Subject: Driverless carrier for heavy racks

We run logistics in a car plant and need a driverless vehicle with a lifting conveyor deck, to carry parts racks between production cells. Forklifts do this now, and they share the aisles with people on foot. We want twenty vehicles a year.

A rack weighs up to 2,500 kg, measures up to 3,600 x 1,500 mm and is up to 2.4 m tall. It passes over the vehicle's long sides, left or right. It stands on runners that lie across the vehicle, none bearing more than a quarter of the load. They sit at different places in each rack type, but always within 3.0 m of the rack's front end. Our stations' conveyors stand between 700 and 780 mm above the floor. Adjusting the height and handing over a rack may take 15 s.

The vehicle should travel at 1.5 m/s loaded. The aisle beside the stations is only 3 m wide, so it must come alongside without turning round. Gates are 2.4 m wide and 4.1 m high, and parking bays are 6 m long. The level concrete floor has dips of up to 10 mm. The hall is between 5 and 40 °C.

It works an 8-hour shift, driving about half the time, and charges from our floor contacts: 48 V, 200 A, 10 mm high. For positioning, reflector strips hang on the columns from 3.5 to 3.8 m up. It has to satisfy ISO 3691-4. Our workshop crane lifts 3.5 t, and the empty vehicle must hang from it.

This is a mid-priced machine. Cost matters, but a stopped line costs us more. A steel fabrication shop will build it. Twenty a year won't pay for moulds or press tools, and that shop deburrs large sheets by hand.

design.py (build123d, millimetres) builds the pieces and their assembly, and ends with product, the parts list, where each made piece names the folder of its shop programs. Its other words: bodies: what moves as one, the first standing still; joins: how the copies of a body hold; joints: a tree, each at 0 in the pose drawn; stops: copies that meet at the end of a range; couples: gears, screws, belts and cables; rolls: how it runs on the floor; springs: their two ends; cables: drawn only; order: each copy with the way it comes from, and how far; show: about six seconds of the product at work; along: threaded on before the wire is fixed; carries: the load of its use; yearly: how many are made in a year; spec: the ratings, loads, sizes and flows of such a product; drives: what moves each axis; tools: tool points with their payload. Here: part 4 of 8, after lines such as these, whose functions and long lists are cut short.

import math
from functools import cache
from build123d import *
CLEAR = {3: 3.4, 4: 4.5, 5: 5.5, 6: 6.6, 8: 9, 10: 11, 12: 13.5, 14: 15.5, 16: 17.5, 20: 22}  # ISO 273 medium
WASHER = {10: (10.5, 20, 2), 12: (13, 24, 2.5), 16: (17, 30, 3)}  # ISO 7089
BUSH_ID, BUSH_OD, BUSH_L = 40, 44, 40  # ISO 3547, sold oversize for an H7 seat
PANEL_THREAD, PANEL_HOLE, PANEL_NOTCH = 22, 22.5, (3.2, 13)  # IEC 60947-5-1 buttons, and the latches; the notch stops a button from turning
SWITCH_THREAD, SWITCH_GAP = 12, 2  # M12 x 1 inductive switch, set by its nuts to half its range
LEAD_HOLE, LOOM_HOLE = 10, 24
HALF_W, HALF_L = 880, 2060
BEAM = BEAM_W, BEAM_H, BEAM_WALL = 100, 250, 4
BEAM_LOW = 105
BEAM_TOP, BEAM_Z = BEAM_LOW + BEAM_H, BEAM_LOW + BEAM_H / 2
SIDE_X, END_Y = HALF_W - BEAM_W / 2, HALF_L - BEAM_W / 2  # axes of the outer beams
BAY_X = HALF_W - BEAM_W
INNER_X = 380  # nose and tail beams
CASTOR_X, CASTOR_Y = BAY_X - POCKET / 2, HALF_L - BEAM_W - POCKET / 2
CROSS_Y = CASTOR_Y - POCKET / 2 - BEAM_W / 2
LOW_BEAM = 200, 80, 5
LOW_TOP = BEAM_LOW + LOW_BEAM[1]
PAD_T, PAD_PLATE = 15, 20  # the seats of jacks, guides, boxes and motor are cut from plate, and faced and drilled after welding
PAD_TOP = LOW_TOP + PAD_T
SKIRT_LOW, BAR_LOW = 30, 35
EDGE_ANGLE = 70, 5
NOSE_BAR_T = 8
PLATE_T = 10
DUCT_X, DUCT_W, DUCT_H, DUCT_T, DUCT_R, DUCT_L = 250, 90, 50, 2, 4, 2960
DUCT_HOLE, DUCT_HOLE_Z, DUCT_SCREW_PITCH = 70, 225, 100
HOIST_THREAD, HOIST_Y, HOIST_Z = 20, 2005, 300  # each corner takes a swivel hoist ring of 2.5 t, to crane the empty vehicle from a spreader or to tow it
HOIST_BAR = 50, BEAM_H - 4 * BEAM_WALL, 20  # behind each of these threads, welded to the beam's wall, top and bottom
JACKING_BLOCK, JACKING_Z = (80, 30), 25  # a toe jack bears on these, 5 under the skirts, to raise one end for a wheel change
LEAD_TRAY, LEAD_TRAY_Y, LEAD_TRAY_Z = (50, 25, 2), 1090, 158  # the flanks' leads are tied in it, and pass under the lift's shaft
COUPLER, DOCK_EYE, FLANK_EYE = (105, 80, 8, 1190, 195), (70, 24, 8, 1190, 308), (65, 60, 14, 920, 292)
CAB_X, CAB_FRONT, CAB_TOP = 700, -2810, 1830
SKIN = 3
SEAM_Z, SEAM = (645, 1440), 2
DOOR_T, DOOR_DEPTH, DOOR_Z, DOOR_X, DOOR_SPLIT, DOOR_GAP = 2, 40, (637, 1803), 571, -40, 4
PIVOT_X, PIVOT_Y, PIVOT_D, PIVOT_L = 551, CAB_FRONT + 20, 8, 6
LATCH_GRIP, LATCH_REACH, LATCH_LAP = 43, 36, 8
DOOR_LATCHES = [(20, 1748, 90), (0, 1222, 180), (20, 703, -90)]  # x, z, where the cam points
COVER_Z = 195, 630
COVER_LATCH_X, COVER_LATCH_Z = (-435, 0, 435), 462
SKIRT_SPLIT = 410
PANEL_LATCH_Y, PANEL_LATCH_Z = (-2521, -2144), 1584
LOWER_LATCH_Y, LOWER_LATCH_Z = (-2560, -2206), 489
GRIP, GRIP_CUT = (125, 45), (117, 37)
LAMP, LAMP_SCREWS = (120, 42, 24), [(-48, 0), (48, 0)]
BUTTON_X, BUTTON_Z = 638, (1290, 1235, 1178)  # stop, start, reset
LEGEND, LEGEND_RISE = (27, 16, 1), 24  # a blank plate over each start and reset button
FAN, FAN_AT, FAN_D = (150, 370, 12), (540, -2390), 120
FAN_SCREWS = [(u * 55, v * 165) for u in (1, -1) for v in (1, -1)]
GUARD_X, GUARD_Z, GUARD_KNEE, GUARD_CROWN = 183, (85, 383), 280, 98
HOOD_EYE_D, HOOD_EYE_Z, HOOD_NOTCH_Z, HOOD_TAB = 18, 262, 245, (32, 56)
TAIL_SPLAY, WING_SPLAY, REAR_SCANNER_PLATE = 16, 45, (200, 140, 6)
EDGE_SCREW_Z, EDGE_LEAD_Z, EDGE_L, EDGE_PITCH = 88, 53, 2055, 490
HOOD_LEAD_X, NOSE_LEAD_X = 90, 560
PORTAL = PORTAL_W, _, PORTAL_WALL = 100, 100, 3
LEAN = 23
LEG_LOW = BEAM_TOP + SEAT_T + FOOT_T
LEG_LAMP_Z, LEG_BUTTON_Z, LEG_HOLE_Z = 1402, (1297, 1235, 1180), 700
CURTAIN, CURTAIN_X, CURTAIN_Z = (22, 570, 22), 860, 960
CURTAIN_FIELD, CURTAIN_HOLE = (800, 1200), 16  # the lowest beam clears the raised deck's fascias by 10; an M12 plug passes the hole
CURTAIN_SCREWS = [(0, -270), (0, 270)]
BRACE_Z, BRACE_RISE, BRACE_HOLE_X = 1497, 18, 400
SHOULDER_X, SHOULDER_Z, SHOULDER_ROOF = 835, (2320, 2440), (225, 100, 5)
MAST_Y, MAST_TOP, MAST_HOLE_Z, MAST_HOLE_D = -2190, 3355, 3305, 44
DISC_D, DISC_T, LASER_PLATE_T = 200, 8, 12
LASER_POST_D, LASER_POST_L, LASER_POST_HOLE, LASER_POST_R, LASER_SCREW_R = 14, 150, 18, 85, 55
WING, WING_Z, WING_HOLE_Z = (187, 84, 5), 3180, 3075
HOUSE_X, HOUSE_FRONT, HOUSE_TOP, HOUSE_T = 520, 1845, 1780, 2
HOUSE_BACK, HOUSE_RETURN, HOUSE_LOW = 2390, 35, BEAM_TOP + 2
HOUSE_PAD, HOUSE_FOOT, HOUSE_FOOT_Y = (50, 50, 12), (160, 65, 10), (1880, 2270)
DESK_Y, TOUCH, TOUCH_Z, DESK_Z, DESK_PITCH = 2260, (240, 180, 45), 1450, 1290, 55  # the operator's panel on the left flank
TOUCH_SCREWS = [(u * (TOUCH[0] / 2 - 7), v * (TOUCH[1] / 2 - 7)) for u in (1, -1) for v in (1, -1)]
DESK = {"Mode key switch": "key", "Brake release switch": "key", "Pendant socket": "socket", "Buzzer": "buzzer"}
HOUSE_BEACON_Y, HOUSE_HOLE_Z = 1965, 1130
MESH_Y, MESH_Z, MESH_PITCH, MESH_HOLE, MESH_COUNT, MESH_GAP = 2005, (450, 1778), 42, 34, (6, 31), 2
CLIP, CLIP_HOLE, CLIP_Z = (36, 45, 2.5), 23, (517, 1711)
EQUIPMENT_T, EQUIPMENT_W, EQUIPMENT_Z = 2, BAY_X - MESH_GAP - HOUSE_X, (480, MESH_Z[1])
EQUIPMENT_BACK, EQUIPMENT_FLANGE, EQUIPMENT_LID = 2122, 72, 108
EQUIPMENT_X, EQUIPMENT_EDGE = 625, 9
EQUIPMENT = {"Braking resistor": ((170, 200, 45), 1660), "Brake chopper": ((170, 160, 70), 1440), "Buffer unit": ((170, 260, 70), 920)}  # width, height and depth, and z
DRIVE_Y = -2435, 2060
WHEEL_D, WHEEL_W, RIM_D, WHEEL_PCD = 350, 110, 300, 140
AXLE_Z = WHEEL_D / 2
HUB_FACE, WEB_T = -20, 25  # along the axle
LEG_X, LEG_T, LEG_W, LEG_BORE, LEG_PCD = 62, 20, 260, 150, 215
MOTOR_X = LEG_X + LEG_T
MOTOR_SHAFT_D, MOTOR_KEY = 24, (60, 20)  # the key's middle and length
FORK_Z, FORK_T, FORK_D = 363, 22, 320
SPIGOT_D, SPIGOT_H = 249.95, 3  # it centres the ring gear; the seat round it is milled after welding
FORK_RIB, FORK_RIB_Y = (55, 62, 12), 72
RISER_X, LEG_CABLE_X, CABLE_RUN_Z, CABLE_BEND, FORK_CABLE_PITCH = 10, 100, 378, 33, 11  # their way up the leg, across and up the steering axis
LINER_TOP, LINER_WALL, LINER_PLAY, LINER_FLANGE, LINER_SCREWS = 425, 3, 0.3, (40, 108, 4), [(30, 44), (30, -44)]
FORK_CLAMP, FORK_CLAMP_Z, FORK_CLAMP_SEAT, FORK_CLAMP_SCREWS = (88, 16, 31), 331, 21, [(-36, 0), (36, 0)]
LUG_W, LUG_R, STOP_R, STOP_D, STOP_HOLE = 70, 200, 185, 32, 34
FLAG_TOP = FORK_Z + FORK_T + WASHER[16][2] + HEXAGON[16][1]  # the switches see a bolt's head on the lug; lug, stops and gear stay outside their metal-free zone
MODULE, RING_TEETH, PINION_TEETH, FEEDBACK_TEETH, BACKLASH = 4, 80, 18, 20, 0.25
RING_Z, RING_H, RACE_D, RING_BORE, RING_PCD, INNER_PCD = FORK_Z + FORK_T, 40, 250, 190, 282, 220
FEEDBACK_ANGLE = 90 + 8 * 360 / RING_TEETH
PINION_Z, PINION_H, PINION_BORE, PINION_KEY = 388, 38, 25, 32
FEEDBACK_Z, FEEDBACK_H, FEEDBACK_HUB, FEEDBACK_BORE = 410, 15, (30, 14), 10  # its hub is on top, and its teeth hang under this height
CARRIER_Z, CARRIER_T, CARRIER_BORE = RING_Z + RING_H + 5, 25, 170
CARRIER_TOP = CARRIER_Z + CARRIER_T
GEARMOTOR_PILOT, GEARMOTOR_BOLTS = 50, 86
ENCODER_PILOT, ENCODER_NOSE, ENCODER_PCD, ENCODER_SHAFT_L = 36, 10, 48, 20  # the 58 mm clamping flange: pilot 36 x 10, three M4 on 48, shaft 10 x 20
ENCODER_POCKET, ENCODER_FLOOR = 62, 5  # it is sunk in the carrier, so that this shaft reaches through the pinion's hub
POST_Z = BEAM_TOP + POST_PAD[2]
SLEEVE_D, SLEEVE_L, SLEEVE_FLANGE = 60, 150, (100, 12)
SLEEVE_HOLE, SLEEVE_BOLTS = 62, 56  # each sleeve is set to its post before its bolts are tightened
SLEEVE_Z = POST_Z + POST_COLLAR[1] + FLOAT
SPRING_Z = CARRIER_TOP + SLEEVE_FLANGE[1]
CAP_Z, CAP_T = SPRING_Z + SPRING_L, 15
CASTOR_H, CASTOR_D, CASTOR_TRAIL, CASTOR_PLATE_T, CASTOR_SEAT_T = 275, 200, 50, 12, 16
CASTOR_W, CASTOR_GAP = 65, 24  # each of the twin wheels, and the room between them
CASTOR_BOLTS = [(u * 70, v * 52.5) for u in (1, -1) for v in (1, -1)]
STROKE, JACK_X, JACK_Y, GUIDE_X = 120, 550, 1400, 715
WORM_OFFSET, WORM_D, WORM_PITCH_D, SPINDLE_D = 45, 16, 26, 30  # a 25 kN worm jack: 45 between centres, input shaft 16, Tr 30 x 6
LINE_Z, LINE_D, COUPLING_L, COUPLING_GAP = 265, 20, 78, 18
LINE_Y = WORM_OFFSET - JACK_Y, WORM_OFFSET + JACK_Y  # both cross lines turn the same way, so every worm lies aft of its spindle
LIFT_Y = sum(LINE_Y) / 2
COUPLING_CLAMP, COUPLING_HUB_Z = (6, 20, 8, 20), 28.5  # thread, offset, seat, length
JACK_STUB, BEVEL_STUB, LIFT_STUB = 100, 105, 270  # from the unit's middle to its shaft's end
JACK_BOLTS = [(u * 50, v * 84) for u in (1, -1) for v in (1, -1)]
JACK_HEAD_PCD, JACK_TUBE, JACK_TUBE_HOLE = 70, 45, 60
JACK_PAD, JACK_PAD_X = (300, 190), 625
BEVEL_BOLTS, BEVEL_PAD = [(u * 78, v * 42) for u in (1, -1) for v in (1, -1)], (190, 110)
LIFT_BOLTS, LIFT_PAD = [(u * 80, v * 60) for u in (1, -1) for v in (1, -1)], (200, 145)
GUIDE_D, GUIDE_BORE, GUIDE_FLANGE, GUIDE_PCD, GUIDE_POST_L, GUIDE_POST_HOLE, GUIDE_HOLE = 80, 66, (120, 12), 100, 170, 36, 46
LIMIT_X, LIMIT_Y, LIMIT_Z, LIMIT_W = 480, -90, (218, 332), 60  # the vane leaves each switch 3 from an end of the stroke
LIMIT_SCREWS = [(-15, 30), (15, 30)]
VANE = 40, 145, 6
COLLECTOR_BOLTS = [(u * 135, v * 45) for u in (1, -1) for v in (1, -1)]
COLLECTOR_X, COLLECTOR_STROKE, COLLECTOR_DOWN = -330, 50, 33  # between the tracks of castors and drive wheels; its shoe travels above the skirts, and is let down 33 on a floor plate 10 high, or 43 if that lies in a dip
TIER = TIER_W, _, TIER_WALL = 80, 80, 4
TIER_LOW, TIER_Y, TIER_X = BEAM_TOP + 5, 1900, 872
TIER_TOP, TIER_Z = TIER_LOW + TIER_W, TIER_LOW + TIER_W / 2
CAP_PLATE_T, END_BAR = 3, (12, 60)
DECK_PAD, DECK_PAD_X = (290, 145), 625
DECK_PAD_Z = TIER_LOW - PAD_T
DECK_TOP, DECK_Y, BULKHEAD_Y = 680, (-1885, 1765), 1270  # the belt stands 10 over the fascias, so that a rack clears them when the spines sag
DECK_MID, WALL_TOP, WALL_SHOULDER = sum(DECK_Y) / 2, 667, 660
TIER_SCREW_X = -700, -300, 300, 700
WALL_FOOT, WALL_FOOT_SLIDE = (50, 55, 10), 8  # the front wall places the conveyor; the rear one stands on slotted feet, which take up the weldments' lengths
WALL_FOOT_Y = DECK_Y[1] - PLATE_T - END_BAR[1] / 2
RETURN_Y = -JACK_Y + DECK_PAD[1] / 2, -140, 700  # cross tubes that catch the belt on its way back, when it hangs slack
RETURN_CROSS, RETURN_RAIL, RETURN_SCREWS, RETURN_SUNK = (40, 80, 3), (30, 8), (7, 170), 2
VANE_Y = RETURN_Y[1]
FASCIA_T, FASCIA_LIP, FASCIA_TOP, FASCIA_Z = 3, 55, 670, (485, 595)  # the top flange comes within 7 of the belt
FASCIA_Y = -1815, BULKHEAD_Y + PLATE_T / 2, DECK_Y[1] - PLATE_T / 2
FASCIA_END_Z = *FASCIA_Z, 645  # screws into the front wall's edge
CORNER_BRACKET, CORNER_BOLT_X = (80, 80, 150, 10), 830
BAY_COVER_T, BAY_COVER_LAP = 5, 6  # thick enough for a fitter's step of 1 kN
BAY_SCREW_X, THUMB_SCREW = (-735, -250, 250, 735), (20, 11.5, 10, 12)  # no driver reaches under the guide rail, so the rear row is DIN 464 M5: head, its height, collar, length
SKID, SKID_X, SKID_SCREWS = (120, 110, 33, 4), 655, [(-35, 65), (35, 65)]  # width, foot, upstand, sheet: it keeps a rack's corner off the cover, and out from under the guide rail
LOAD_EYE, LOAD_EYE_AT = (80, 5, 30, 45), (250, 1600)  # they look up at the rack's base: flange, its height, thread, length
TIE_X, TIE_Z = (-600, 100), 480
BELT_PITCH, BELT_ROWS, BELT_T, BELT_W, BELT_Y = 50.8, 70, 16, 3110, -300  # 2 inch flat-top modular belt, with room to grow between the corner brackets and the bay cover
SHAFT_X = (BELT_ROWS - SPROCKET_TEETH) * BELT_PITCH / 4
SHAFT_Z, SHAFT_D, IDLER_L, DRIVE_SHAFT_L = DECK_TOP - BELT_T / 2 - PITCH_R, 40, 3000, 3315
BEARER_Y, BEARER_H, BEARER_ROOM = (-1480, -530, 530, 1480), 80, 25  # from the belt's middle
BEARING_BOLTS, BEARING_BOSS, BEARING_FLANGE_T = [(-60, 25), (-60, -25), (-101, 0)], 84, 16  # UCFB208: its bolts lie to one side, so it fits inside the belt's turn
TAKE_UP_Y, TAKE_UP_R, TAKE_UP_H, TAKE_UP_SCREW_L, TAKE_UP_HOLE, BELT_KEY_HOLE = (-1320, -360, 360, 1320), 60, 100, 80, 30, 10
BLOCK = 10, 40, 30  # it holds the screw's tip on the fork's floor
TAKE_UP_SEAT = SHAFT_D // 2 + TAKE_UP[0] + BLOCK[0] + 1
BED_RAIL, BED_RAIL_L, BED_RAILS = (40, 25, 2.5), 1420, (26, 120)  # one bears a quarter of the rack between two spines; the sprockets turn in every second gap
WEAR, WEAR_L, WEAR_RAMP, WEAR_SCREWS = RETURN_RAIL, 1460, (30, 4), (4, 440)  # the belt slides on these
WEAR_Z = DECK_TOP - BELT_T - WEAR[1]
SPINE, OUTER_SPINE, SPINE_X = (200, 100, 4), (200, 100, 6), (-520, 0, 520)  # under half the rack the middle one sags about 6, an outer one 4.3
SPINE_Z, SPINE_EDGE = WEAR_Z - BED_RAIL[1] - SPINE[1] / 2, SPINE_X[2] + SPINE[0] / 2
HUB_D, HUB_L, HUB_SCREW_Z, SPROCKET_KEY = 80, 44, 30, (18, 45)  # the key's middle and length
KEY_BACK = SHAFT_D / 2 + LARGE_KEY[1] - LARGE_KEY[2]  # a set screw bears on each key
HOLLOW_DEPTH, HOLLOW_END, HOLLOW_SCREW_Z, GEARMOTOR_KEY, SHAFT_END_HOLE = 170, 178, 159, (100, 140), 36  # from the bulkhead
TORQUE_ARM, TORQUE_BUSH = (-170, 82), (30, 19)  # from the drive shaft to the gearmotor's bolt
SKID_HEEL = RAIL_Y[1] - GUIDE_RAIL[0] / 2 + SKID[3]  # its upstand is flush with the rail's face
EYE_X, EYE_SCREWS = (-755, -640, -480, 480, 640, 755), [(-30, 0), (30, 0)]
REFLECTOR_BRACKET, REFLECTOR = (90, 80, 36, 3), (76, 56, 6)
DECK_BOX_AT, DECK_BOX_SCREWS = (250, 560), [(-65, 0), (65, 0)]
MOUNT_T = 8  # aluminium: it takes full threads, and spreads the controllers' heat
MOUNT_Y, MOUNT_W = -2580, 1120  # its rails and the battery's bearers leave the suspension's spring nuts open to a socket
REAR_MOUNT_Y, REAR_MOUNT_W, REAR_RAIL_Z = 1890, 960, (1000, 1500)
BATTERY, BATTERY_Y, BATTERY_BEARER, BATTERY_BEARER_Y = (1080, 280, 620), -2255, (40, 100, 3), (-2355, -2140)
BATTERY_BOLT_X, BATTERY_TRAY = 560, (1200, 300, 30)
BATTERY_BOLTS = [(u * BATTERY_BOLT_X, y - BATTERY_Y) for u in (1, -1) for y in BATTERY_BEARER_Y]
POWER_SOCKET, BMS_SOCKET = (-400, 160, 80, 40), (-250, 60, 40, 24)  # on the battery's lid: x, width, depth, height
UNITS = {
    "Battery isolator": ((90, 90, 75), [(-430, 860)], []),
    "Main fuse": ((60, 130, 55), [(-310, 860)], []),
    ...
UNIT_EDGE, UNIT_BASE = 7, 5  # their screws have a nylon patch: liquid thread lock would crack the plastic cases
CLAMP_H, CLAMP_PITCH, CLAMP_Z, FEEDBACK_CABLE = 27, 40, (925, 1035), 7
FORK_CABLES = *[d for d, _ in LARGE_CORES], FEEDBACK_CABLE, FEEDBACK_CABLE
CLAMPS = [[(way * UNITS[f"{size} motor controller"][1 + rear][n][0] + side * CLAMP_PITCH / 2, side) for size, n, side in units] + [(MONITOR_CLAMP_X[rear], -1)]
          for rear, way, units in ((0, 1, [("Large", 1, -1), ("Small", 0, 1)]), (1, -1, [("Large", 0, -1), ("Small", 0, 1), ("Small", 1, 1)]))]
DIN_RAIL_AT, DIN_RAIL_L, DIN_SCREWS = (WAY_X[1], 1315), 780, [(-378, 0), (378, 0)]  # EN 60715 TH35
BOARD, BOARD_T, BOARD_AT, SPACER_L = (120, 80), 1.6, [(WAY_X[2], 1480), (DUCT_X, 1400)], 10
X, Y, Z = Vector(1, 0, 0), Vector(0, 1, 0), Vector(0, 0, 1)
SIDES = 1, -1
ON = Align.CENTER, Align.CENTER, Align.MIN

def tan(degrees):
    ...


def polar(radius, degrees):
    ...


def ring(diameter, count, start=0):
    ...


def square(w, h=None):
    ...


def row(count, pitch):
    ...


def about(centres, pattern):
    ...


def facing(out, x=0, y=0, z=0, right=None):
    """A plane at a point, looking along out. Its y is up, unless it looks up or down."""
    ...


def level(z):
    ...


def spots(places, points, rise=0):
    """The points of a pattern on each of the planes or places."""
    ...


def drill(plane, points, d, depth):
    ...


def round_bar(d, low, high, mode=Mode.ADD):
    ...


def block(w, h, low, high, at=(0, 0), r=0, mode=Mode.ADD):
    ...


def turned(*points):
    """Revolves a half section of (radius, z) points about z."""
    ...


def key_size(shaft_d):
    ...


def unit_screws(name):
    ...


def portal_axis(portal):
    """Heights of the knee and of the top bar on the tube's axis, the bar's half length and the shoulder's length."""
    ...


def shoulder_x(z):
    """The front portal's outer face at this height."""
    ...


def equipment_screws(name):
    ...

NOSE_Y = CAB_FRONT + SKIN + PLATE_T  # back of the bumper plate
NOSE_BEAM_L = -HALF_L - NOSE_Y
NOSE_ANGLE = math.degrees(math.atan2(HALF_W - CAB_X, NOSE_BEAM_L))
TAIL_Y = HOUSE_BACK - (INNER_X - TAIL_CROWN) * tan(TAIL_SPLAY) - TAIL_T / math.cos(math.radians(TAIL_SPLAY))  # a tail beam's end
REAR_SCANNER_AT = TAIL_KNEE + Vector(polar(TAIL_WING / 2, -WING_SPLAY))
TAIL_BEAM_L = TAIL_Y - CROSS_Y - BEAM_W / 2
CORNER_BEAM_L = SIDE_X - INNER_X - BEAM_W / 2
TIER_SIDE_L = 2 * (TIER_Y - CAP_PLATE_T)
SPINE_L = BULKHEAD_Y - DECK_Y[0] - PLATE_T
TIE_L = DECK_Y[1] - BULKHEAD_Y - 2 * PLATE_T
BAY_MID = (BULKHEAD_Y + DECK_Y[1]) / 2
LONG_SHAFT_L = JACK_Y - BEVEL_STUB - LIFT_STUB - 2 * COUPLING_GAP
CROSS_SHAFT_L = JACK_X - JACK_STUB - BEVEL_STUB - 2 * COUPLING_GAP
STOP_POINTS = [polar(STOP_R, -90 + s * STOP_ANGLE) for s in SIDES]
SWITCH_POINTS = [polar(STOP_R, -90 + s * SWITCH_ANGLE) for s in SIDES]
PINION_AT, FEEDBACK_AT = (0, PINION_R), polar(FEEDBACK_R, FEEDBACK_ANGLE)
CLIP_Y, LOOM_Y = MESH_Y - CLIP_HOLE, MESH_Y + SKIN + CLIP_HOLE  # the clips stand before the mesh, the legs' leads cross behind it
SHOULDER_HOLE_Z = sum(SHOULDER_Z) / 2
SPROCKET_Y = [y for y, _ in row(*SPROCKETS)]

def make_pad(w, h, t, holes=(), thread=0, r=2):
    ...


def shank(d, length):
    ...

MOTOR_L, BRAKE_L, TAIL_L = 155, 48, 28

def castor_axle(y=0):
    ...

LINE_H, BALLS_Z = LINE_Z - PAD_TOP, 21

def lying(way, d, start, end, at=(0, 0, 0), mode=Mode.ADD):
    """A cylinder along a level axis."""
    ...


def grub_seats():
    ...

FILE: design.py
@cache
def make_fork_clamp():
    """Its two halves are drawn as one."""
    w, h, high = FORK_CLAMP
    with BuildPart() as clamp:
        block(w, h, 0, high, r=3)
        for d, (u, _) in zip(FORK_CABLES, row(len(FORK_CABLES), FORK_CABLE_PITCH)):
            lying(Y, d + 0.2, -h / 2, h / 2, (u, 0, LEG_CABLE_X - MOTOR_X), Mode.SUBTRACT)
        drill(level(high), FORK_CLAMP_SCREWS, CLEAR[4], high)
        drill(level(high), FORK_CLAMP_SCREWS, 8, high - FORK_CLAMP_SEAT)
    return clamp.part


@cache
def make_marker_lamp():
    w, h, high = LAMP
    with BuildPart() as lamp:
        block(w, h, 0, high, r=12)
        fillet(lamp.edges().group_by(Axis.Z)[-1], 9)
        drill(level(high), LAMP_SCREWS, CLEAR[3], high)
        drill(level(high), LAMP_SCREWS, 8, high - 4)
    return lamp.part


def button_lug():
    width, reach = PANEL_NOTCH
    block(width - 0.3, reach - 0.3, -1.8, 0, at=(0, (reach - 0.3) / 2))


@cache
def make_panel_part(kind):
    """A key switch, buzzer or socket for a 22 mm hole."""
    r = PANEL_THREAD / 2
    with BuildPart() as part:
        turned((0, -40), (r - 1.5, -40), (r - 1.5, -14), (r, -14), (r, 0), (14.75, 0), (14.75, 9), (13.5, 11), (0, 11))
        button_lug()
        if kind == "key":
            round_bar(16, 11, 22)
            block(2, 8, 14, 22, mode=Mode.SUBTRACT)
        elif kind == "buzzer":
            drill(level(11), [(0, 0), *ring(14, 6)], 3, 4)
        else:
            round_bar(20, 2, 11, Mode.SUBTRACT)
    return part.part


@cache
def make_button_body():
    r = PANEL_THREAD / 2
    with BuildPart() as body:
        turned((0, -40), (r - 1.5, -40), (r - 1.5, -14), (r, -14), (r, 0), (14.75, 0), (14.75, 9), (13.5, 11), (11.3, 11), (11.3, 3), (0, 3))
        button_lug()
    return body.part


@cache
def make_stop_body():
    r = PANEL_THREAD / 2
    with BuildPart() as body:
        turned((0, -40), (r - 1.5, -40), (r - 1.5, -14), (r, -14), (r, 0), (19, 0), (19, 6), (16, 22), (11.3, 22), (11.3, 3), (0, 3))
        button_lug()
    return body.part


def make_legend_plate():
    return make_pad(*LEGEND)


@cache
def make_stop_head():
    with BuildPart() as head:
        round_bar(40, 27, 46)
        fillet(head.edges().group_by(Axis.Z)[-1], 9)
        round_bar(22.5, 3, 27)
    return head.part


@cache
def make_button_cap():
    with BuildPart() as cap:
        round_bar(22.5, 3, 14)
        fillet(cap.edges().group_by(Axis.Z)[-1], 2)
    return cap.part


@cache
def make_latch_housing():
    with BuildPart() as housing:
        turned((6.05, -18), (PANEL_THREAD / 2, -18), (PANEL_THREAD / 2, 0), (15, 0), (14, 4), (8.5, 4), (8.5, -3), (6.05, -3))
    return housing.part

@cache
def make_latch_cam():
    with BuildPart() as cam:
        round_bar(12, -LATCH_GRIP, -3)
        block(7, 7, -3, 3)
        block(LATCH_REACH + 9, 18, -LATCH_GRIP - 4, -LATCH_GRIP, at=((LATCH_REACH - 9) / 2, 0), r=4)
    return cam.part


@cache
def make_grip(t):
    w, h = GRIP_CUT[0] - 0.4, GRIP_CUT[1] - 0.4
    with BuildPart() as grip:
        block(*GRIP, 0, 2.5, r=4)
        block(w, h, -22, 0, r=3)
        with BuildSketch(Plane.YZ):
            Polygon((-h / 2 - 0.7, -t), (-h / 2 + 0.1, -t - 6), (h / 2 - 0.1, -t - 6), (h / 2 + 0.7, -t), align=None)  # barbs
        extrude(amount=15, both=True)
        block(w - 3, h - 3, -20, 2.5, r=2, mode=Mode.SUBTRACT)
    return grip.part


@cache
def make_edge_rail(length, count, pitch):
    with BuildPart() as rail:
        block(length, 64, 0, 4, at=(0, -18))
        drill(level(4), row(count, pitch), CLEAR[6], 4)
        drill(level(4), [(0, EDGE_LEAD_Z - EDGE_SCREW_Z)], LEAD_HOLE, 4)
    return rail.part


@cache
def make_edge_rubber(length):
    with BuildPart() as rubber:
        with BuildSketch(Plane.YZ):
            with Locations((EDGE_LEAD_Z - EDGE_SCREW_Z, 27)):
                Circle(23)
                Rectangle(36, 23, align=(Align.CENTER, Align.MAX))
        extrude(amount=length / 2, both=True)
        lying(X, 36, 3 - length / 2, length / 2 - 3, (0, EDGE_LEAD_Z - EDGE_SCREW_Z, 27), Mode.SUBTRACT)
    return rubber.part


@cache
def make_flank_sensor(w, h, deep):
    with BuildPart() as sensor:
        block(w, h, 0, deep, r=3)
        block(w - 32, h - 10, deep - 1, deep, r=2, mode=Mode.SUBTRACT)  # window
        drill(level(deep), row(2, w - 16), CLEAR[4], deep)
        drill(level(deep), row(2, w - 16), 9, deep - 4)
    return sensor.part


@cache
def make_light_curtain():
    w, high, deep = CURTAIN
    with BuildPart() as curtain:
        block(w, high, 0, 5, r=3)
        block(w, high - 50, 5, deep, r=3)
        block(w - 10, CURTAIN_FIELD[1] - CURTAIN_FIELD[0], deep - 1, deep, at=(0, sum(CURTAIN_FIELD) / 2 - CURTAIN_Z), mode=Mode.SUBTRACT)  # window
        drill(level(5), CURTAIN_SCREWS, CLEAR[4], 5)
    return curtain.part


@cache
def make_hood_eye():
    with BuildPart() as eye:
        turned((0, -14), (HOOD_EYE_D / 2, -14), (HOOD_EYE_D / 2, 0), (14, 0), (14, 7), (11, 12), (0, 12))
    return eye.part


@cache
def make_load_sensor():
    flange, high, d, length = LOAD_EYE
    with BuildPart() as sensor:
        turned((0, -length), (d / 2, -length), (d / 2, 0), (flange / 2, 0), (flange / 2, 1), (d / 2 + 5, high), (d / 2 - 3, high), (d / 2 - 3, high - 1), (0, high - 1))
    return sensor.part


@cache
def make_thumb_screw():
    head, high, collar, length = THUMB_SCREW
    with BuildPart() as screw:
        shank(5, length)
        turned((0, 0), (collar / 2, 0), (collar / 2, high - 4), (head / 2, high - 4), (head / 2, high - 0.5), (head / 2 - 0.5, high), (0, high))
    return screw.part


@cache
def make_photocell():
    with BuildPart() as cell:
        block(76, 26, 0, 5, r=3)
        drill(level(5), EYE_SCREWS, CLEAR[4], 5)
        block(42, 26, 5, 58, r=4)
        drill(facing(Y, 0, 13, 38), [(0, 0)], 22, 2)
    return cell.part


@cache
def make_reflector():
    with BuildPart() as reflector:
        block(*REFLECTOR[:2], 0, REFLECTOR[2], r=4)
    return reflector.part


@cache
def make_deck_box():
    with BuildPart() as box:
        block(150, 60, 0, 5, r=5)
        drill(level(5), DECK_BOX_SCREWS, CLEAR[5], 5)
        block(114, 60, 5, 22, r=4)
        with Locations(*spots(level(22), about(row(4, 27), [(0, -14), (0, 14)]))):
            Cylinder(7, 8, align=ON)
    return box.part


@cache
def make_roof_fan():
    w, length, high = FAN
    with BuildPart() as fan:
        block(w, length, 0, high, r=8)
        for v, _ in row(12, 24):
            block(w - 60, 10, high - 6, high, at=(0, v), mode=Mode.SUBTRACT)  # louvres
        round_bar(FAN_D, -45, 0)
        round_bar(FAN_D - 8, -45, high - 5, Mode.SUBTRACT)
        round_bar(44, -40, high - 5)
        drill(level(high), FAN_SCREWS, CLEAR[6], high)
        drill(level(high), FAN_SCREWS, 12, high - 5)
    return fan.part


# ---------------------------------------------------------------- bought: electrics
@cache
def make_battery():
    w, deep, high = BATTERY
    with BuildPart() as battery:
        block(w, deep, 0, high - 25, r=8)
        block(w - 20, deep - 20, high - 25, high, r=8)
        block(2 * BATTERY_BOLT_X + 40, deep, 0, 8, r=8)
        drill(level(8), BATTERY_BOLTS, CLEAR[8], 8)
        for x, *size, rise in (POWER_SOCKET, BMS_SOCKET):
            block(*size, high, high + rise, at=(x, 0), r=6)
        for s in SIDES:  # eyes, to draw it sideways onto a changing trolley
            block(45, 60, 60, 70, at=(s * (w + 45) / 2, 0))
            drill(level(70), [(s * (w + 45) / 2, 0)], 25, 10)
    return battery.part


@cache
def make_equipment(name, fins=0):
    """A case on a base with four screw holes."""
    w, h, deep = EQUIPMENT[name][0]
    inner = w - 4 * EQUIPMENT_EDGE
    with BuildPart() as unit:
        block(w, h, 0, UNIT_BASE, r=4)
        drill(level(UNIT_BASE), equipment_screws(name), CLEAR[6], UNIT_BASE)
        block(inner, h, UNIT_BASE, deep, r=4)
        for u, _ in row(fins, inner / (fins + 1)):
            block(inner / (fins + 1) / 2, h - 70, deep - 14, deep, at=(u, 0), mode=Mode.SUBTRACT)
    return unit.part


def case_size(name):
    w, h, deep = UNITS[name][0]
    return (w - 4 * UNIT_EDGE, h, deep) if w > 100 else (w, h - 4 * UNIT_EDGE, deep)


def unit_case(name, r=4):
    """Base with its screw holes, and the case on it. Gives the case's sizes."""
    w, h, deep = UNITS[name][0]
    block(w, h, 0, UNIT_BASE, r=4)
    drill(level(UNIT_BASE), unit_screws(name), CLEAR[5], UNIT_BASE)
    block(*case_size(name)[:2], UNIT_BASE, deep, r=r)
    return case_size(name)


@cache
def make_finned_unit(name):
    with BuildPart() as unit:
        w, h, deep = unit_case(name)
        for u, _ in row(int(w // 14) - 1, 14):
            block(7, h - 45, deep - 14, deep, at=(u, 22.5), mode=Mode.SUBTRACT)
        with Locations(*spots(level(deep), about([(0, 20 - h / 2)], row(5, w / 6)))):
            Cylinder(6, 8, align=ON)  # terminals
    return unit.part


@cache
def make_studded_unit(name, studs):
    with BuildPart() as unit:
        w, h, deep = unit_case(name, 8)
        with Locations(*spots(level(deep), about([(0, s * h / 4) for s in SIDES], row(studs, w / studs)))):
            Cylinder(7, 12, align=ON)
    return unit.part


@cache
def make_resistor():
    with BuildPart() as unit:
        w, h, deep = unit_case("Precharge resistor")
        for u, _ in row(5, w / 6):
            block(4, h, deep - 5, deep, at=(u, 0), mode=Mode.SUBTRACT)
    return unit.part


@cache
def make_isolator():
    with BuildPart() as unit:
        _, _, deep = unit_case("Battery isolator", 10)
        round_bar(50, deep, deep + 10)
        block(64, 14, deep + 10, deep + 32, r=5)
    return unit.part


@cache
def make_faced_unit(name):
    with BuildPart() as unit:
        w, h, deep = unit_case(name)
        block(w - 24, h - 24, deep - 2, deep, r=2, mode=Mode.SUBTRACT)
    return unit.part


@cache
def make_touch_panel():
    w, h, deep = TOUCH
    with BuildPart() as panel:
        block(w, h, 0, UNIT_BASE, r=4)
        drill(level(UNIT_BASE), TOUCH_SCREWS, CLEAR[4], UNIT_BASE)
        block(w - 28, h, UNIT_BASE, deep, r=4)
        block(w - 52, h - 24, deep - 2, deep, r=2, mode=Mode.SUBTRACT)  # screen
    return panel.part


@cache
def make_din_rail():
    half = [(13.5, 0), (13.5, 6.5), (17.5, 6.5), (17.5, 7.5), (12.5, 7.5), (12.5, 1)]
    with BuildPart() as rail:
        with BuildSketch(Plane.YZ):
            Polygon(*half, *[(-u, v) for u, v in half[::-1]], align=None)
        extrude(amount=DIN_RAIL_L / 2, both=True)
        drill(level(1), DIN_SCREWS, CLEAR[5], 1)
    return rail.part


@cache
def make_rail_unit(w, h, deep, slices):
    with BuildPart() as unit:
        block(w, h, 7.5, deep)
        with BuildSketch(Plane.YZ):  # spring hooks
            for s in SIDES:
                hook = [(s * 17.6, 7.5), (s * 17.6, 6.5), (s * 16.9, 6.5), (s * 17.8, 3), (s * 19, 3), (s * 19, 7.5)]
                Polygon(*hook[::s], align=None)
        extrude(amount=w / 2, both=True)
        for u, _ in row(slices - 1, w / slices):
            block(1, h, deep - 8, deep, at=(u, 0), mode=Mode.SUBTRACT)
        for s in SIDES:
            block(w, 24, deep - 18, deep, at=(0, s * h / 2), mode=Mode.SUBTRACT)
    return unit.part


# ---------------------------------------------------------------- places
def at(*plane, **words):
    return facing(*plane, **words).location


def lengthwise(x, y, z):
    return Pos(x, y, z) * Rot(0, 0, 90)


def inside(frames, *places):
    return [frame * place for frame in frames for place in places]


def shifted(frames, rise):
    return inside(frames, Pos(0, 0, rise))


def flipped(frames):
    return inside(frames, Rot(180, 0, 0))


def upright(frames):
    return inside(frames, Rot(0, 0, 90))


def outward(x, y, z=0):
    """Front right, front left, rear right and rear left, each with its x outward."""
    return [Pos(s * x, -e * y, z) * Rot(0, 0, 90 - 90 * s) for e in SIDES for s in SIDES]


def flanks(x, points):
    """Points (y, z) on the right flank, then on the left one, looking outward."""
    return [at(s * X, s * x, y, z) for s in SIDES for y, z in points]


def on_legs(z, rise=SKIN):
    return flanks(HALF_W + rise, [(-END_Y, z), (END_Y, z)])


def buttons(k):
    return spots(FRONT, [(s * BUTTON_X, BUTTON_Z[k]) for s in SIDES]) + on_legs(LEG_BUTTON_Z[k])


def both_hands(plane, t):
    """A flat piece on this plane, and the same piece turned over on the vehicle's other side."""
    other = lambda v: Vector(-v.X, v.Y, v.Z)
    return [plane.location, Plane(other(plane.origin + plane.z_dir * t), x_dir=other(plane.x_dir), z_dir=-other(plane.z_dir)).location]


def clamp_screws(hubs, clamp, *zs):
    return inside(hubs, *[at(Y, clamp[1], clamp[2], z) for z in zs])


def key_seat(shaft_d, middle):
    return at(X, shaft_d / 2 - key_size(shaft_d)[2], 0, middle, Z)


def leg_place(portal, y, side):
    return at(side * Y, side * SIDE_X, y, (LEG_LOW + portal_axis(portal)[0]) / 2, Z)


def shoulder_places(portal, y):
    knee, top, half, _ = portal_axis(portal)
    return [at(s * Y, s * (SIDE_X + half) / 2, y, (knee + top) / 2, Vector(-s * tan(LEAN), 0, 1)) for s in SIDES]


def brace_place(side):
    return at(side * Y, side * BAY_X / 2, -END_Y, BRACE_Z + BAY_X / 2 * tan(BRACE_RISE), Vector(-side, 0, tan(BRACE_RISE)))


def unit_places(name):
    return spots(MOUNTS[0], UNITS[name][1]) + spots(MOUNTS[1], UNITS[name][2])


FRONT = at(-Y, y=CAB_FRONT)
CORNERS = [Pos(s * HALF_W, e * HALF_L, 0) * Rot(0, 0, turn) for s, e, turn in ((1, -1, 90), (-1, -1, 0), (1, 1, 180), (-1, 1, -90))]
CASTORS = [Pos(s * CASTOR_X, -e * CASTOR_Y, CASTOR_H) * Rot(0, 0, -90) for e in SIDES for s in SIDES]
SIDE_EDGES = flanks(HALF_W, [(y, EDGE_SCREW_Z) for y, _ in row(2, HALF_L)])
NOSE_EDGES = [at(Vector(s, -tan(NOSE_ANGLE)).normalized(), s * (CAB_X + HALF_W) / 2, (NOSE_Y - HALF_L) / 2, EDGE_SCREW_Z) for s in SIDES]
LEAD_HOLES = [*[at(-s * X, s * BAY_X, y, z) for s in SIDES for _, _, _, y, z in (COUPLER, DOCK_EYE, FLANK_EYE)],  # seen from inside
              *[p * Pos(0, EDGE_LEAD_Z - EDGE_SCREW_Z, -t) * Rot(180, 0, 0) for edges, t in ((SIDE_EDGES, EDGE_ANGLE[1]), (NOSE_EDGES, NOSE_BAR_T)) for p in edges],
              at(Y, HOOD_LEAD_X, CAB_FRONT + SKIN, HOOD_EYE_Z)]
LOOM_HOLES = [*[at(Vector(s, 0, tan(LEAN)).normalized(), s * shoulder_x(SHOULDER_HOLE_Z), -END_Y, SHOULDER_HOLE_Z) for s in SIDES],
              at(-X, -PORTAL_W / 2, MAST_Y, WING_HOLE_Z), *[at(-s * X, s * BAY_X, LOOM_Y, HOUSE_HOLE_Z) for s in SIDES]]
REAR_SCANNERS = [at(Vector(polar(1, 90 - s * WING_SPLAY)), s * REAR_SCANNER_AT.X, REAR_SCANNER_AT.Y, BEAM_Z) for s in SIDES]
DRIVES = [Pos(0, y, 0) for y in DRIVE_Y]
AXLES = inside(DRIVES, at(X, z=AXLE_Z))
POSTS = spots(DRIVES, [(s * INNER_X, 0) for s in SIDES])
PINIONS = inside(DRIVES, Pos(*PINION_AT, 0) * Rot(0, 0, -90 + 180 / PINION_TEETH))
FEEDBACKS = inside(DRIVES, Pos(*FEEDBACK_AT, 0) * Rot(0, 0, FEEDBACK_ANGLE + 180 + 180 / FEEDBACK_TEETH))
JACKS = [Pos(s * JACK_X, -e * JACK_Y, PAD_TOP) for e in SIDES for s in SIDES]
BEVELS = [Pos(0, y, PAD_TOP) * Rot(0, 0, 90 - 90 * e) for e, y in zip(SIDES, LINE_Y)]
GUIDES = outward(GUIDE_X, JACK_Y)
BELT = at(-Y, 0, BELT_Y, SHAFT_Z)
BEARERS, TAKE_UP_FRAMES = [[at(-Y, s * SHAFT_X, BELT_Y + y, SHAFT_Z, s * X) for y in ys] for s, ys in zip(SIDES, (BEARER_Y, TAKE_UP_Y))]
BEARINGS = [p * Rot(180 * (y > 0), 0, 0) * Pos(0, 0, PLATE_T / 2) for p, y in zip(BEARERS, BEARER_Y)]
IDLERS = [at(Y if y > 0 else -Y, -SHAFT_X, BELT_Y + y, SHAFT_Z, Z) for y in SPROCKET_Y]
DOORS = at(Y, 0, CAB_FRONT, sum(DOOR_Z) / 2, X)
PIVOTS = [at(e * Z, s * PIVOT_X, PIVOT_Y, z - e * DOOR_GAP) for s in SIDES for e, z in zip(SIDES, DOOR_Z)]
DOOR_LOCKS = [FRONT * Pos(x, z, 0) * Rot(0, 0, turn) for x, z, turn in DOOR_LATCHES]
PANEL_LOCKS = upright(flanks(CAB_X, [(y, PANEL_LATCH_Z) for y in PANEL_LATCH_Y]) + flanks(CAB_X, [(y, LOWER_LATCH_Z) for y in LOWER_LATCH_Y])
                      + spots(FRONT, [(x, COVER_LATCH_Z) for x in COVER_LATCH_X]))
FLANK_SHEETS = [at(X, x, CAB_FRONT) for x in (CAB_X - SKIN, -CAB_X)]
SHOULDERS = [Pos(s * SHOULDER_X, -END_Y, SHOULDER_Z[1]) * Rot(0, 0, 90 - 90 * s) for s in SIDES]
MAST = Pos(0, MAST_Y, 0)
LASER_Z = MAST_TOP + LASER_POST_L + LASER_PLATE_T
CLIPS = [at(way * s * X, s * x, MESH_Y, z, way * s * Z) for s in SIDES for way, x in ((1, HOUSE_X), (-1, BAY_X)) for z in CLIP_Z]
DESK_PLACES = spots(at(-X, -HOUSE_X, DESK_Y, DESK_Z), row(len(DESK), DESK_PITCH))
EQUIPMENT_PLACES = {name: [at(-Y, s * EQUIPMENT_X, EQUIPMENT_BACK - EQUIPMENT_T, z) for s in SIDES] for name, (_, z) in EQUIPMENT.items()}
MOUNTS = [at(-Y, y=MOUNT_Y - MOUNT_T), at(Y, y=REAR_MOUNT_Y + MOUNT_T)]
CABLE_CLAMPS = [[at(Y, x, y, z, side * X) for x, side in clamps] for clamps, y, z in zip(CLAMPS, (MOUNT_Y, REAR_MOUNT_Y + MOUNT_T), CLAMP_Z)]
BOARDS = [mount * Pos(*place, SPACER_L) for mount, place in zip(MOUNTS, BOARD_AT)]

AT = {}  # where each copy of a piece stands
# chassis
AT["Right side beam"] = [lengthwise(SIDE_X, 0, BEAM_Z)]
AT["Left side beam"] = [lengthwise(-SIDE_X, 0, BEAM_Z)]
AT["Front beam"] = [Pos(0, -END_Y, BEAM_Z)]
AT["Corner beam"] = [Pos(s * (SIDE_X - CORNER_BEAM_L / 2), END_Y, BEAM_Z) * Rot(0, 90 - 90 * s, 0) for s in SIDES]
AT["Cross beam"] = [Pos(0, -s * CROSS_Y, BEAM_Z) for s in SIDES]
AT["Pocket beam"] = [lengthwise(s * INNER_X, -CASTOR_Y, BEAM_Z) for s in SIDES]
AT["Nose beam"] = [lengthwise(s * INNER_X, NOSE_Y + NOSE_BEAM_L / 2, BEAM_Z) for s in SIDES]
AT["Tail beam"] = [at(s * Z, s * INNER_X, TAIL_Y - TAIL_BEAM_L / 2, BEAM_Z, Y) for s in SIDES]
AT["Jack beam"] = [Pos(0, -s * JACK_Y, LOW_TOP - LOW_BEAM[1] / 2) for s in SIDES]
AT["Motor beam"] = [Pos(0, 0, LOW_TOP - LOW_BEAM[1] / 2)]
AT["Castor seat"] = CASTORS
AT["Jack pad"] = outward(JACK_PAD_X, JACK_Y, LOW_TOP)
AT["Bevel pad"] = shifted(BEVELS, -PAD_T)
AT["Motor pad"] = [Pos(0, LIFT_Y, LOW_TOP)]
AT["Post pad"] = shifted(POSTS, BEAM_TOP)
AT["Portal pad"] = shifted(CORNERS, BEAM_TOP)
AT["Housing pad"] = [Pos(s * INNER_X, y, BEAM_TOP) for s in SIDES for y in HOUSE_FOOT_Y]
AT["Nose plate"] = [Pos(0, DRIVE_Y[0], BEAM_LOW - PLATE_T)]
AT["Bumper plate"] = [at(-Y, y=NOSE_Y)]
AT["Tail plate"] = [at(-Y, 0, HOUSE_BACK, (BEAM_TOP + BAR_LOW) / 2)]
AT["Edge angle"] = [at(-Z, s * HALF_W, 0, BEAM_LOW, -s * Y) for s in SIDES]
AT["Nose bar"] = shifted(NOSE_EDGES, -NOSE_BAR_T)
AT["Inner skirt"] = spots(FRONT, [(s * (SKIRT_SPLIT + GUARD_X) / 2, (COVER_Z[0] - SEAM + SKIRT_LOW) / 2) for s in SIDES], -SKIN)
AT["Hoist bar"] = [at(s * X, s * (HALF_W - BEAM_WALL - HOIST_BAR[2]), -e * HOIST_Y, BEAM_Z) for e in SIDES for s in SIDES]
AT["Nose jacking block"] = [Pos(s * INNER_X, NOSE_Y + JACKING_BLOCK[1] / 2, JACKING_Z) for s in SIDES]
AT["Tail jacking block"] = [Pos(s * INNER_X, TAIL_Y - JACKING_BLOCK[1], JACKING_Z) for s in SIDES]
AT["Lead tray"] = [Pos(0, -e * LEAD_TRAY_Y, LEAD_TRAY_Z) for e in SIDES]
# castors, ducts and collector
AT["Castor plate"] = CASTORS
AT["Castor fork"] = CASTORS
AT["Castor wheel"] = inside(CASTORS, *[castor_axle(s * (CASTOR_GAP + CASTOR_W) / 2).location for s in SIDES])
AT["Castor bolt, thread lock"] = flipped(spots(CASTORS, CASTOR_BOLTS, -CASTOR_PLATE_T))
AT["Cable duct"] = [lengthwise(s * DUCT_X, 0, LOW_TOP) for s in SIDES]
AT["Duct screw"] = spots(AT["Cable duct"], about(row(3, JACK_Y), row(2, DUCT_SCREW_PITCH)), DUCT_T)
AT["Charging collector"] = [at(-Z, COLLECTOR_X, 0, BEAM_LOW)]
AT["Collector shoe"] = AT["Charging collector"]
AT["Collector rivet nut"] = spots(AT["Charging collector"], COLLECTOR_BOLTS)
AT["Collector screw, thread lock"] = spots(AT["Charging collector"], COLLECTOR_BOLTS, 10)
# drive units
AT["Fork plate"] = shifted(DRIVES, FORK_Z)
AT["Fork leg"] = shifted(AXLES, LEG_X)
AT["Fork rib"] = inside(DRIVES, *[at(-Y, MOTOR_X, s * FORK_RIB_Y + FORK_RIB[2] / 2, FORK_Z) for s in SIDES])
AT["Flag washer"] = spots(DRIVES, [(0, -STOP_R)], FORK_Z + FORK_T)
AT["Steering flag, thread lock"] = shifted(AT["Flag washer"], WASHER[16][2])
AT["Cable liner"] = shifted(DRIVES, FORK_Z)
AT["Liner screw, nylon patch"] = spots(AT["Cable liner"], LINER_SCREWS, FORK_T + SPIGOT_H + LINER_FLANGE[2])
AT["Fork cable clamp"] = inside(DRIVES, at(X, MOTOR_X, 0, FORK_CLAMP_Z))
AT["Fork clamp screw, nylon patch"] = spots(AT["Fork cable clamp"], FORK_CLAMP_SCREWS, FORK_CLAMP_SEAT)
AT["Slewing ring gear"] = shifted(DRIVES, RING_Z)
AT["Slewing ring race"] = shifted(DRIVES, RING_Z)
AT["Ring screw"] = spots(DRIVES, ring(RING_PCD, 8, 22.5), RING_Z + RING_H - 11)
AT["Wheel reducer housing"] = AXLES
AT["Wheel reducer output"] = AXLES
AT["Wheel reducer sun"] = AXLES
AT["Reducer screw"] = spots(AXLES, ring(LEG_PCD, 8), MOTOR_X)
AT["Traction motor"] = AXLES
AT["Traction rotor"] = AXLES
AT["Traction brake"] = shifted(AXLES, MOTOR_X + MOTOR_L)
AT["Traction encoder"] = shifted(AXLES, MOTOR_X + MOTOR_L + BRAKE_L)
AT["Motor key"] = inside(AXLES, key_seat(MOTOR_SHAFT_D, MOTOR_KEY[0]))
AT["Motor screw"] = spots(AXLES, ring(LEG_PCD, 4, 22.5), MOTOR_X + 12)
AT["Drive tyre"] = AXLES
AT["Wheel centre"] = AXLES
AT["Wheel screw"] = flipped(spots(AXLES, ring(WHEEL_PCD, 8), HUB_FACE - WEB_T))
AT["Drive carrier"] = shifted(DRIVES, CARRIER_Z)
AT["Race screw"] = spots(DRIVES, ring(INNER_PCD, 8, 22.5), CARRIER_TOP)
AT["Steering stop"] = spots(DRIVES, STOP_POINTS, CARRIER_Z)
AT["Stop screw, thread lock"] = spots(DRIVES, STOP_POINTS, CARRIER_TOP)
AT["Steering gearmotor"] = spots(DRIVES, [PINION_AT], CARRIER_TOP)
AT["Steering output"] = shifted(PINIONS, CARRIER_TOP)
AT["Gearmotor screw"] = spots(AT["Steering gearmotor"], square(GEARMOTOR_BOLTS), 12)
AT["Pinion key"] = inside(PINIONS, key_seat(PINION_BORE, PINION_Z + PINION_H / 2))
AT["Steering pinion"] = shifted(PINIONS, PINION_Z)
AT["Pinion washer"] = shifted(PINIONS, PINION_Z - 4)
AT["Pinion screw, thread lock"] = flipped(shifted(PINIONS, PINION_Z - 4))
AT["Steering encoder"] = spots(DRIVES, [FEEDBACK_AT], CARRIER_Z + ENCODER_FLOOR)
AT["Encoder shaft"] = shifted(FEEDBACKS, CARRIER_Z + ENCODER_FLOOR)
AT["Encoder screw"] = flipped(spots(AT["Steering encoder"], ring(ENCODER_PCD, 3), -ENCODER_FLOOR))
AT["Feedback pinion"] = flipped(shifted(FEEDBACKS, FEEDBACK_Z))
AT["Feedback set screw, thread lock"] = inside(FEEDBACKS, at(X, FEEDBACK_BORE / 2 + 9, 0, FEEDBACK_Z + FEEDBACK_HUB[1] / 2))
AT["Steering limit switch"] = spots(DRIVES, SWITCH_POINTS, FLAG_TOP + SWITCH_GAP)
AT["Steering switch nut"] = spots(DRIVES, SWITCH_POINTS, CARRIER_TOP)
AT["Guide sleeve"] = shifted(POSTS, SLEEVE_Z)
AT["Sleeve bolt, thread lock"] = flipped(spots(POSTS, square(SLEEVE_BOLTS), CARRIER_Z))
AT["Sleeve bush"] = inside(POSTS, Pos(0, 0, SLEEVE_Z + 1), Pos(0, 0, SLEEVE_Z + SLEEVE_L - BUSH_L - 1))
AT["Suspension post"] = shifted(POSTS, POST_Z)
AT["Suspension spring"] = shifted(POSTS, SPRING_Z)
AT["Spring cap"] = shifted(POSTS, CAP_Z)
AT["Spring nut"] = shifted(POSTS, CAP_Z + CAP_T)
# lift
AT["Jack housing"] = JACKS
AT["Jack worm"] = inside(JACKS, at(X, 0, WORM_OFFSET, LINE_H))
AT["Jack wheel"] = JACKS
AT["Jack spindle"] = JACKS
AT["Jack head"] = shifted(JACKS, DECK_PAD_Z - PAD_TOP)
AT["Jack foot screw"] = spots(JACKS, JACK_BOLTS, 15)
AT["Bevel box"] = BEVELS
AT["Bevel output"] = inside(BEVELS, at(X, z=LINE_H))
AT["Bevel input"] = inside(BEVELS, at(Y, z=LINE_H))
AT["Bevel box screw"] = spots(BEVELS, BEVEL_BOLTS, 12)
AT["Lift motor"] = [Pos(0, LIFT_Y, PAD_TOP)]
AT["Lift rotor"] = [at(Y, 0, LIFT_Y, LINE_Z)]
AT["Lift motor screw"] = spots(AT["Lift motor"], LIFT_BOLTS, 12)
AT["Long shaft"] = [at(Y, 0, LIFT_Y - s * (LIFT_STUB + COUPLING_GAP + LONG_SHAFT_L / 2), LINE_Z) for s in SIDES]
AT["Cross shaft"] = [at(s * X, s * (BEVEL_STUB + COUPLING_GAP + CROSS_SHAFT_L / 2), y, LINE_Z) for y in LINE_Y for s in SIDES]
AT["Long coupling"] = inside(AT["Long shaft"], *[Pos(0, 0, s * (LONG_SHAFT_L + COUPLING_GAP) / 2) for s in SIDES])
AT["Long coupling screw"] = clamp_screws(AT["Long coupling"], COUPLING_CLAMP, COUPLING_HUB_Z, -COUPLING_HUB_Z)
AT["Cross coupling"] = shifted(AT["Cross shaft"], -(CROSS_SHAFT_L + COUPLING_GAP) / 2)
AT["Jack coupling"] = shifted(AT["Cross shaft"], (CROSS_SHAFT_L + COUPLING_GAP) / 2)
AT["Cross coupling screw"] = clamp_screws([p for pair in zip(AT["Cross coupling"], AT["Jack coupling"]) for p in pair], COUPLING_CLAMP, COUPLING_HUB_Z, -COUPLING_HUB_Z)
AT["Guide housing"] = shifted(GUIDES, PAD_TOP)
AT["Guide bush"] = shifted(GUIDES, DECK_PAD_Z - BUSH_L - 1)
AT["Guide screw"] = spots(GUIDES, ring(GUIDE_PCD, 4, 45), PAD_TOP + GUIDE_FLANGE[1])
AT["Limit bracket"] = [Pos(LIMIT_X, LIMIT_Y, LOW_TOP)]
AT["Limit screw, thread lock"] = spots(AT["Limit bracket"], LIMIT_SCREWS, SKIN)
AT["Lift limit switch"] = [at(Y, LIMIT_X, VANE_Y + VANE[2] / 2 + SWITCH_GAP, z) for z in LIMIT_Z]
AT["Lift switch nut"] = [at(s * Y, LIMIT_X, LIMIT_Y + SKIN * (s > 0), z) for s in SIDES for z in LIMIT_Z]
# lift frame
AT["Lift frame side"] = [lengthwise(s * (TIER_X - TIER_W / 2), 0, TIER_Z) for s in SIDES]

AT["Lift frame end"] = [Pos(0, DECK_Y[0] + PLATE_T + END_BAR[0] / 2, TIER_Z), Pos(0, WALL_FOOT_Y, TIER_TOP - END_BAR[0] / 2) * Rot(-90, 0, 0)]
AT["Lift frame cross"] = [Pos(0, -e * JACK_Y + s * DECK_PAD[1] / 2, TIER_Z) for e in SIDES for s in SIDES]
AT["Return cross"] = [Pos(0, y, TIER_Z) for y in RETURN_Y[1:]]
AT["Lift frame cap"] = inside(AT["Lift frame side"], *[at(s * X, s * TIER_SIDE_L / 2) for s in SIDES])
AT["Deck pad"] = outward(DECK_PAD_X, JACK_Y, DECK_PAD_Z)
AT["Limit vane"] = [at(-Y, LIMIT_X, VANE_Y + VANE[2] / 2, TIER_LOW - VANE[1] / 2)]
AT["Guide post"] = shifted(GUIDES, DECK_PAD_Z)
AT["Guide post screw, thread lock"] = shifted(GUIDES, TIER_LOW)
AT["Jack head screw, thread lock"] = spots(JACKS, ring(JACK_HEAD_PCD, 4, 45), TIER_LOW - PAD_TOP)
AT["Return rail"] = [Pos(0, y, TIER_TOP) for y in RETURN_Y]
AT["Return rail screw, thread lock"] = spots(AT["Return rail"], row(*RETURN_SCREWS), RETURN_RAIL[1] - RETURN_SUNK)
# conveyor
AT["Front deck wall"] = [at(-Y, y=DECK_Y[0] + PLATE_T)]
AT["Rear deck wall"] = [at(Y, y=DECK_Y[1] - PLATE_T)]
AT["Wall foot"] = [Pos(x, WALL_FOOT_Y, TIER_TOP) for x in TIER_SCREW_X]
AT["Bulkhead"] = [at(-Y, y=BULKHEAD_Y + PLATE_T)]
AT["Spine"] = [lengthwise(SPINE_X[1], BULKHEAD_Y - SPINE_L / 2, SPINE_Z)]
AT["Outer spine"] = [lengthwise(x, BULKHEAD_Y - SPINE_L / 2, SPINE_Z) for x in SPINE_X[::2]]
AT["Bay tie"] = [lengthwise(x, BAY_MID, TIE_Z) for x in TIE_X]
AT["Bed rail"] = [Pos(0, BELT_Y + y, WEAR_Z - BED_RAIL[1] / 2) for y, _ in row(*BED_RAILS)]
AT["Shaft bearer"] = BEARERS
AT["Take-up frame"] = TAKE_UP_FRAMES
AT["Tension block"] = spots(TAKE_UP_FRAMES, [(BLOCK[0] / 2 - TAKE_UP_SEAT, 0)])
AT["Deck screw, thread lock"] = spots(AT["Front deck wall"], [(x, TIER_Z) for x in TIER_SCREW_X], PLATE_T)
AT["Foot washer"] = shifted(AT["Wall foot"], WALL_FOOT[2])
AT["Foot screw, thread lock"] = shifted(AT["Foot washer"], WASHER[10][2])
AT["Wear rail"] = shifted(AT["Bed rail"], BED_RAIL[1] / 2)
AT["Wear rail screw, thread lock"] = spots(AT["Wear rail"], row(*WEAR_SCREWS), WEAR[1] - RETURN_SUNK)
AT["Drive shaft"] = [at(Y, SHAFT_X, BULKHEAD_Y + PLATE_T + HOLLOW_DEPTH - DRIVE_SHAFT_L, SHAFT_Z, Z)]
AT["Idler shaft"] = [at(Y, -SHAFT_X, BELT_Y, SHAFT_Z, X)]
AT["Sprocket"] = [at(-Y if y > 0 else Y, SHAFT_X, BELT_Y + y, SHAFT_Z, Z) for y in SPROCKET_Y]
AT["Sprocket key"] = inside(AT["Sprocket"], key_seat(SHAFT_D, SPROCKET_KEY[0]))
AT["Sprocket set screw, thread lock"] = inside(AT["Sprocket"], at(X, KEY_BACK + 16, 0, HUB_SCREW_Z))
AT["Flange bearing housing"] = BEARINGS
AT["Flange bearing ring"] = BEARINGS
AT["Idler sprocket"] = IDLERS
AT["Idler ring"] = shifted(IDLERS, -BALLS_Z)
AT["Take-up screw, nylon patch"] = inside(TAKE_UP_FRAMES, at(X, TAKE_UP_SCREW_L - TAKE_UP_SEAT))
AT["Bearing grub screw"] = inside(BEARINGS + AT["Idler ring"], *grub_seats())
AT["Bearing washer"] = spots(BEARINGS, BEARING_BOLTS, BEARING_FLANGE_T)
AT["Bearing bolt, thread lock"] = shifted(AT["Bearing washer"], WASHER[10][2])
AT["Plate belt"] = [BELT]
AT["Conveyor gearmotor"] = [at(Y, SHAFT_X, BULKHEAD_Y + PLATE_T, SHAFT_Z, X)]
AT["Conveyor hollow shaft"] = [at(Y, SHAFT_X, BULKHEAD_Y + PLATE_T, SHAFT_Z, Z)]
AT["Gearmotor key"] = inside(AT["Conveyor hollow shaft"], key_seat(SHAFT_D, GEARMOTOR_KEY[0]))
AT["Key set screw, thread lock"] = inside(AT["Conveyor hollow shaft"], at(X, KEY_BACK + 6, 0, HOLLOW_SCREW_Z))
AT["Shaft end screw, thread lock"] = shifted(AT["Conveyor hollow shaft"], HOLLOW_END)
AT["Torque arm bush"] = spots(AT["Conveyor gearmotor"], [TORQUE_ARM])
AT["Torque arm screw, thread lock"] = shifted(AT["Torque arm bush"], TORQUE_BUSH[1])
AT["Bay cover"] = [Pos(0, BAY_MID, WALL_TOP)]
AT["Bay cover screw"] = spots(AT["Bay cover"], [(x, -(TIE_L + PLATE_T) / 2) for x in BAY_SCREW_X], BAY_COVER_T)
AT["Thumb screw, nylon patch"] = spots(AT["Bay cover"], [(x, (TIE_L + PLATE_T) / 2) for x in BAY_SCREW_X], BAY_COVER_T)
AT["Skid plate"] = [Pos(s * SKID_X, SKID_HEEL, WALL_TOP + BAY_COVER_T) * Rot(0, 0, 180) for s in SIDES]
AT["Skid screw, thread lock"] = spots(AT["Skid plate"], SKID_SCREWS, SKID[3])
AT["Load sensor"] = [Pos(s * LOAD_EYE_AT[0], LOAD_EYE_AT[1], WALL_TOP + BAY_COVER_T) for s in SIDES]
AT["Load sensor nut"] = flipped(shifted(AT["Load sensor"], -BAY_COVER_T))
AT["Corner bracket"] = [at(-s * Z, s * TIER_X, DECK_Y[0] + PLATE_T, sum(FASCIA_Z) / 2, -s * X) for s in SIDES]
AT["Corner screw, thread lock"] = spots(AT["Front deck wall"], [(s * CORNER_BOLT_X, z) for s in SIDES for z in FASCIA_Z], PLATE_T)
AT["Right fascia"] = [at(-X, TIER_X + FASCIA_T, DECK_MID, TIER_TOP)]
AT["Left fascia"] = [at(X, -TIER_X - FASCIA_T, DECK_MID, TIER_TOP)]
AT["Fascia plug"] = [at(-X, -TIER_X - FASCIA_T, BELT_Y + y, SHAFT_Z) for y in TAKE_UP_Y]
AT["Girder screw, thread lock"] = flanks(TIER_X + FASCIA_T, [(FASCIA_Y[0], z) for z in FASCIA_Z])
AT["Fascia screw, thread lock"] = flanks(TIER_X + FASCIA_T, [(y, z) for y in FASCIA_Y[1:] for z in FASCIA_Z] + [(DECK_Y[0] + PLATE_T / 2, z) for z in FASCIA_END_Z])
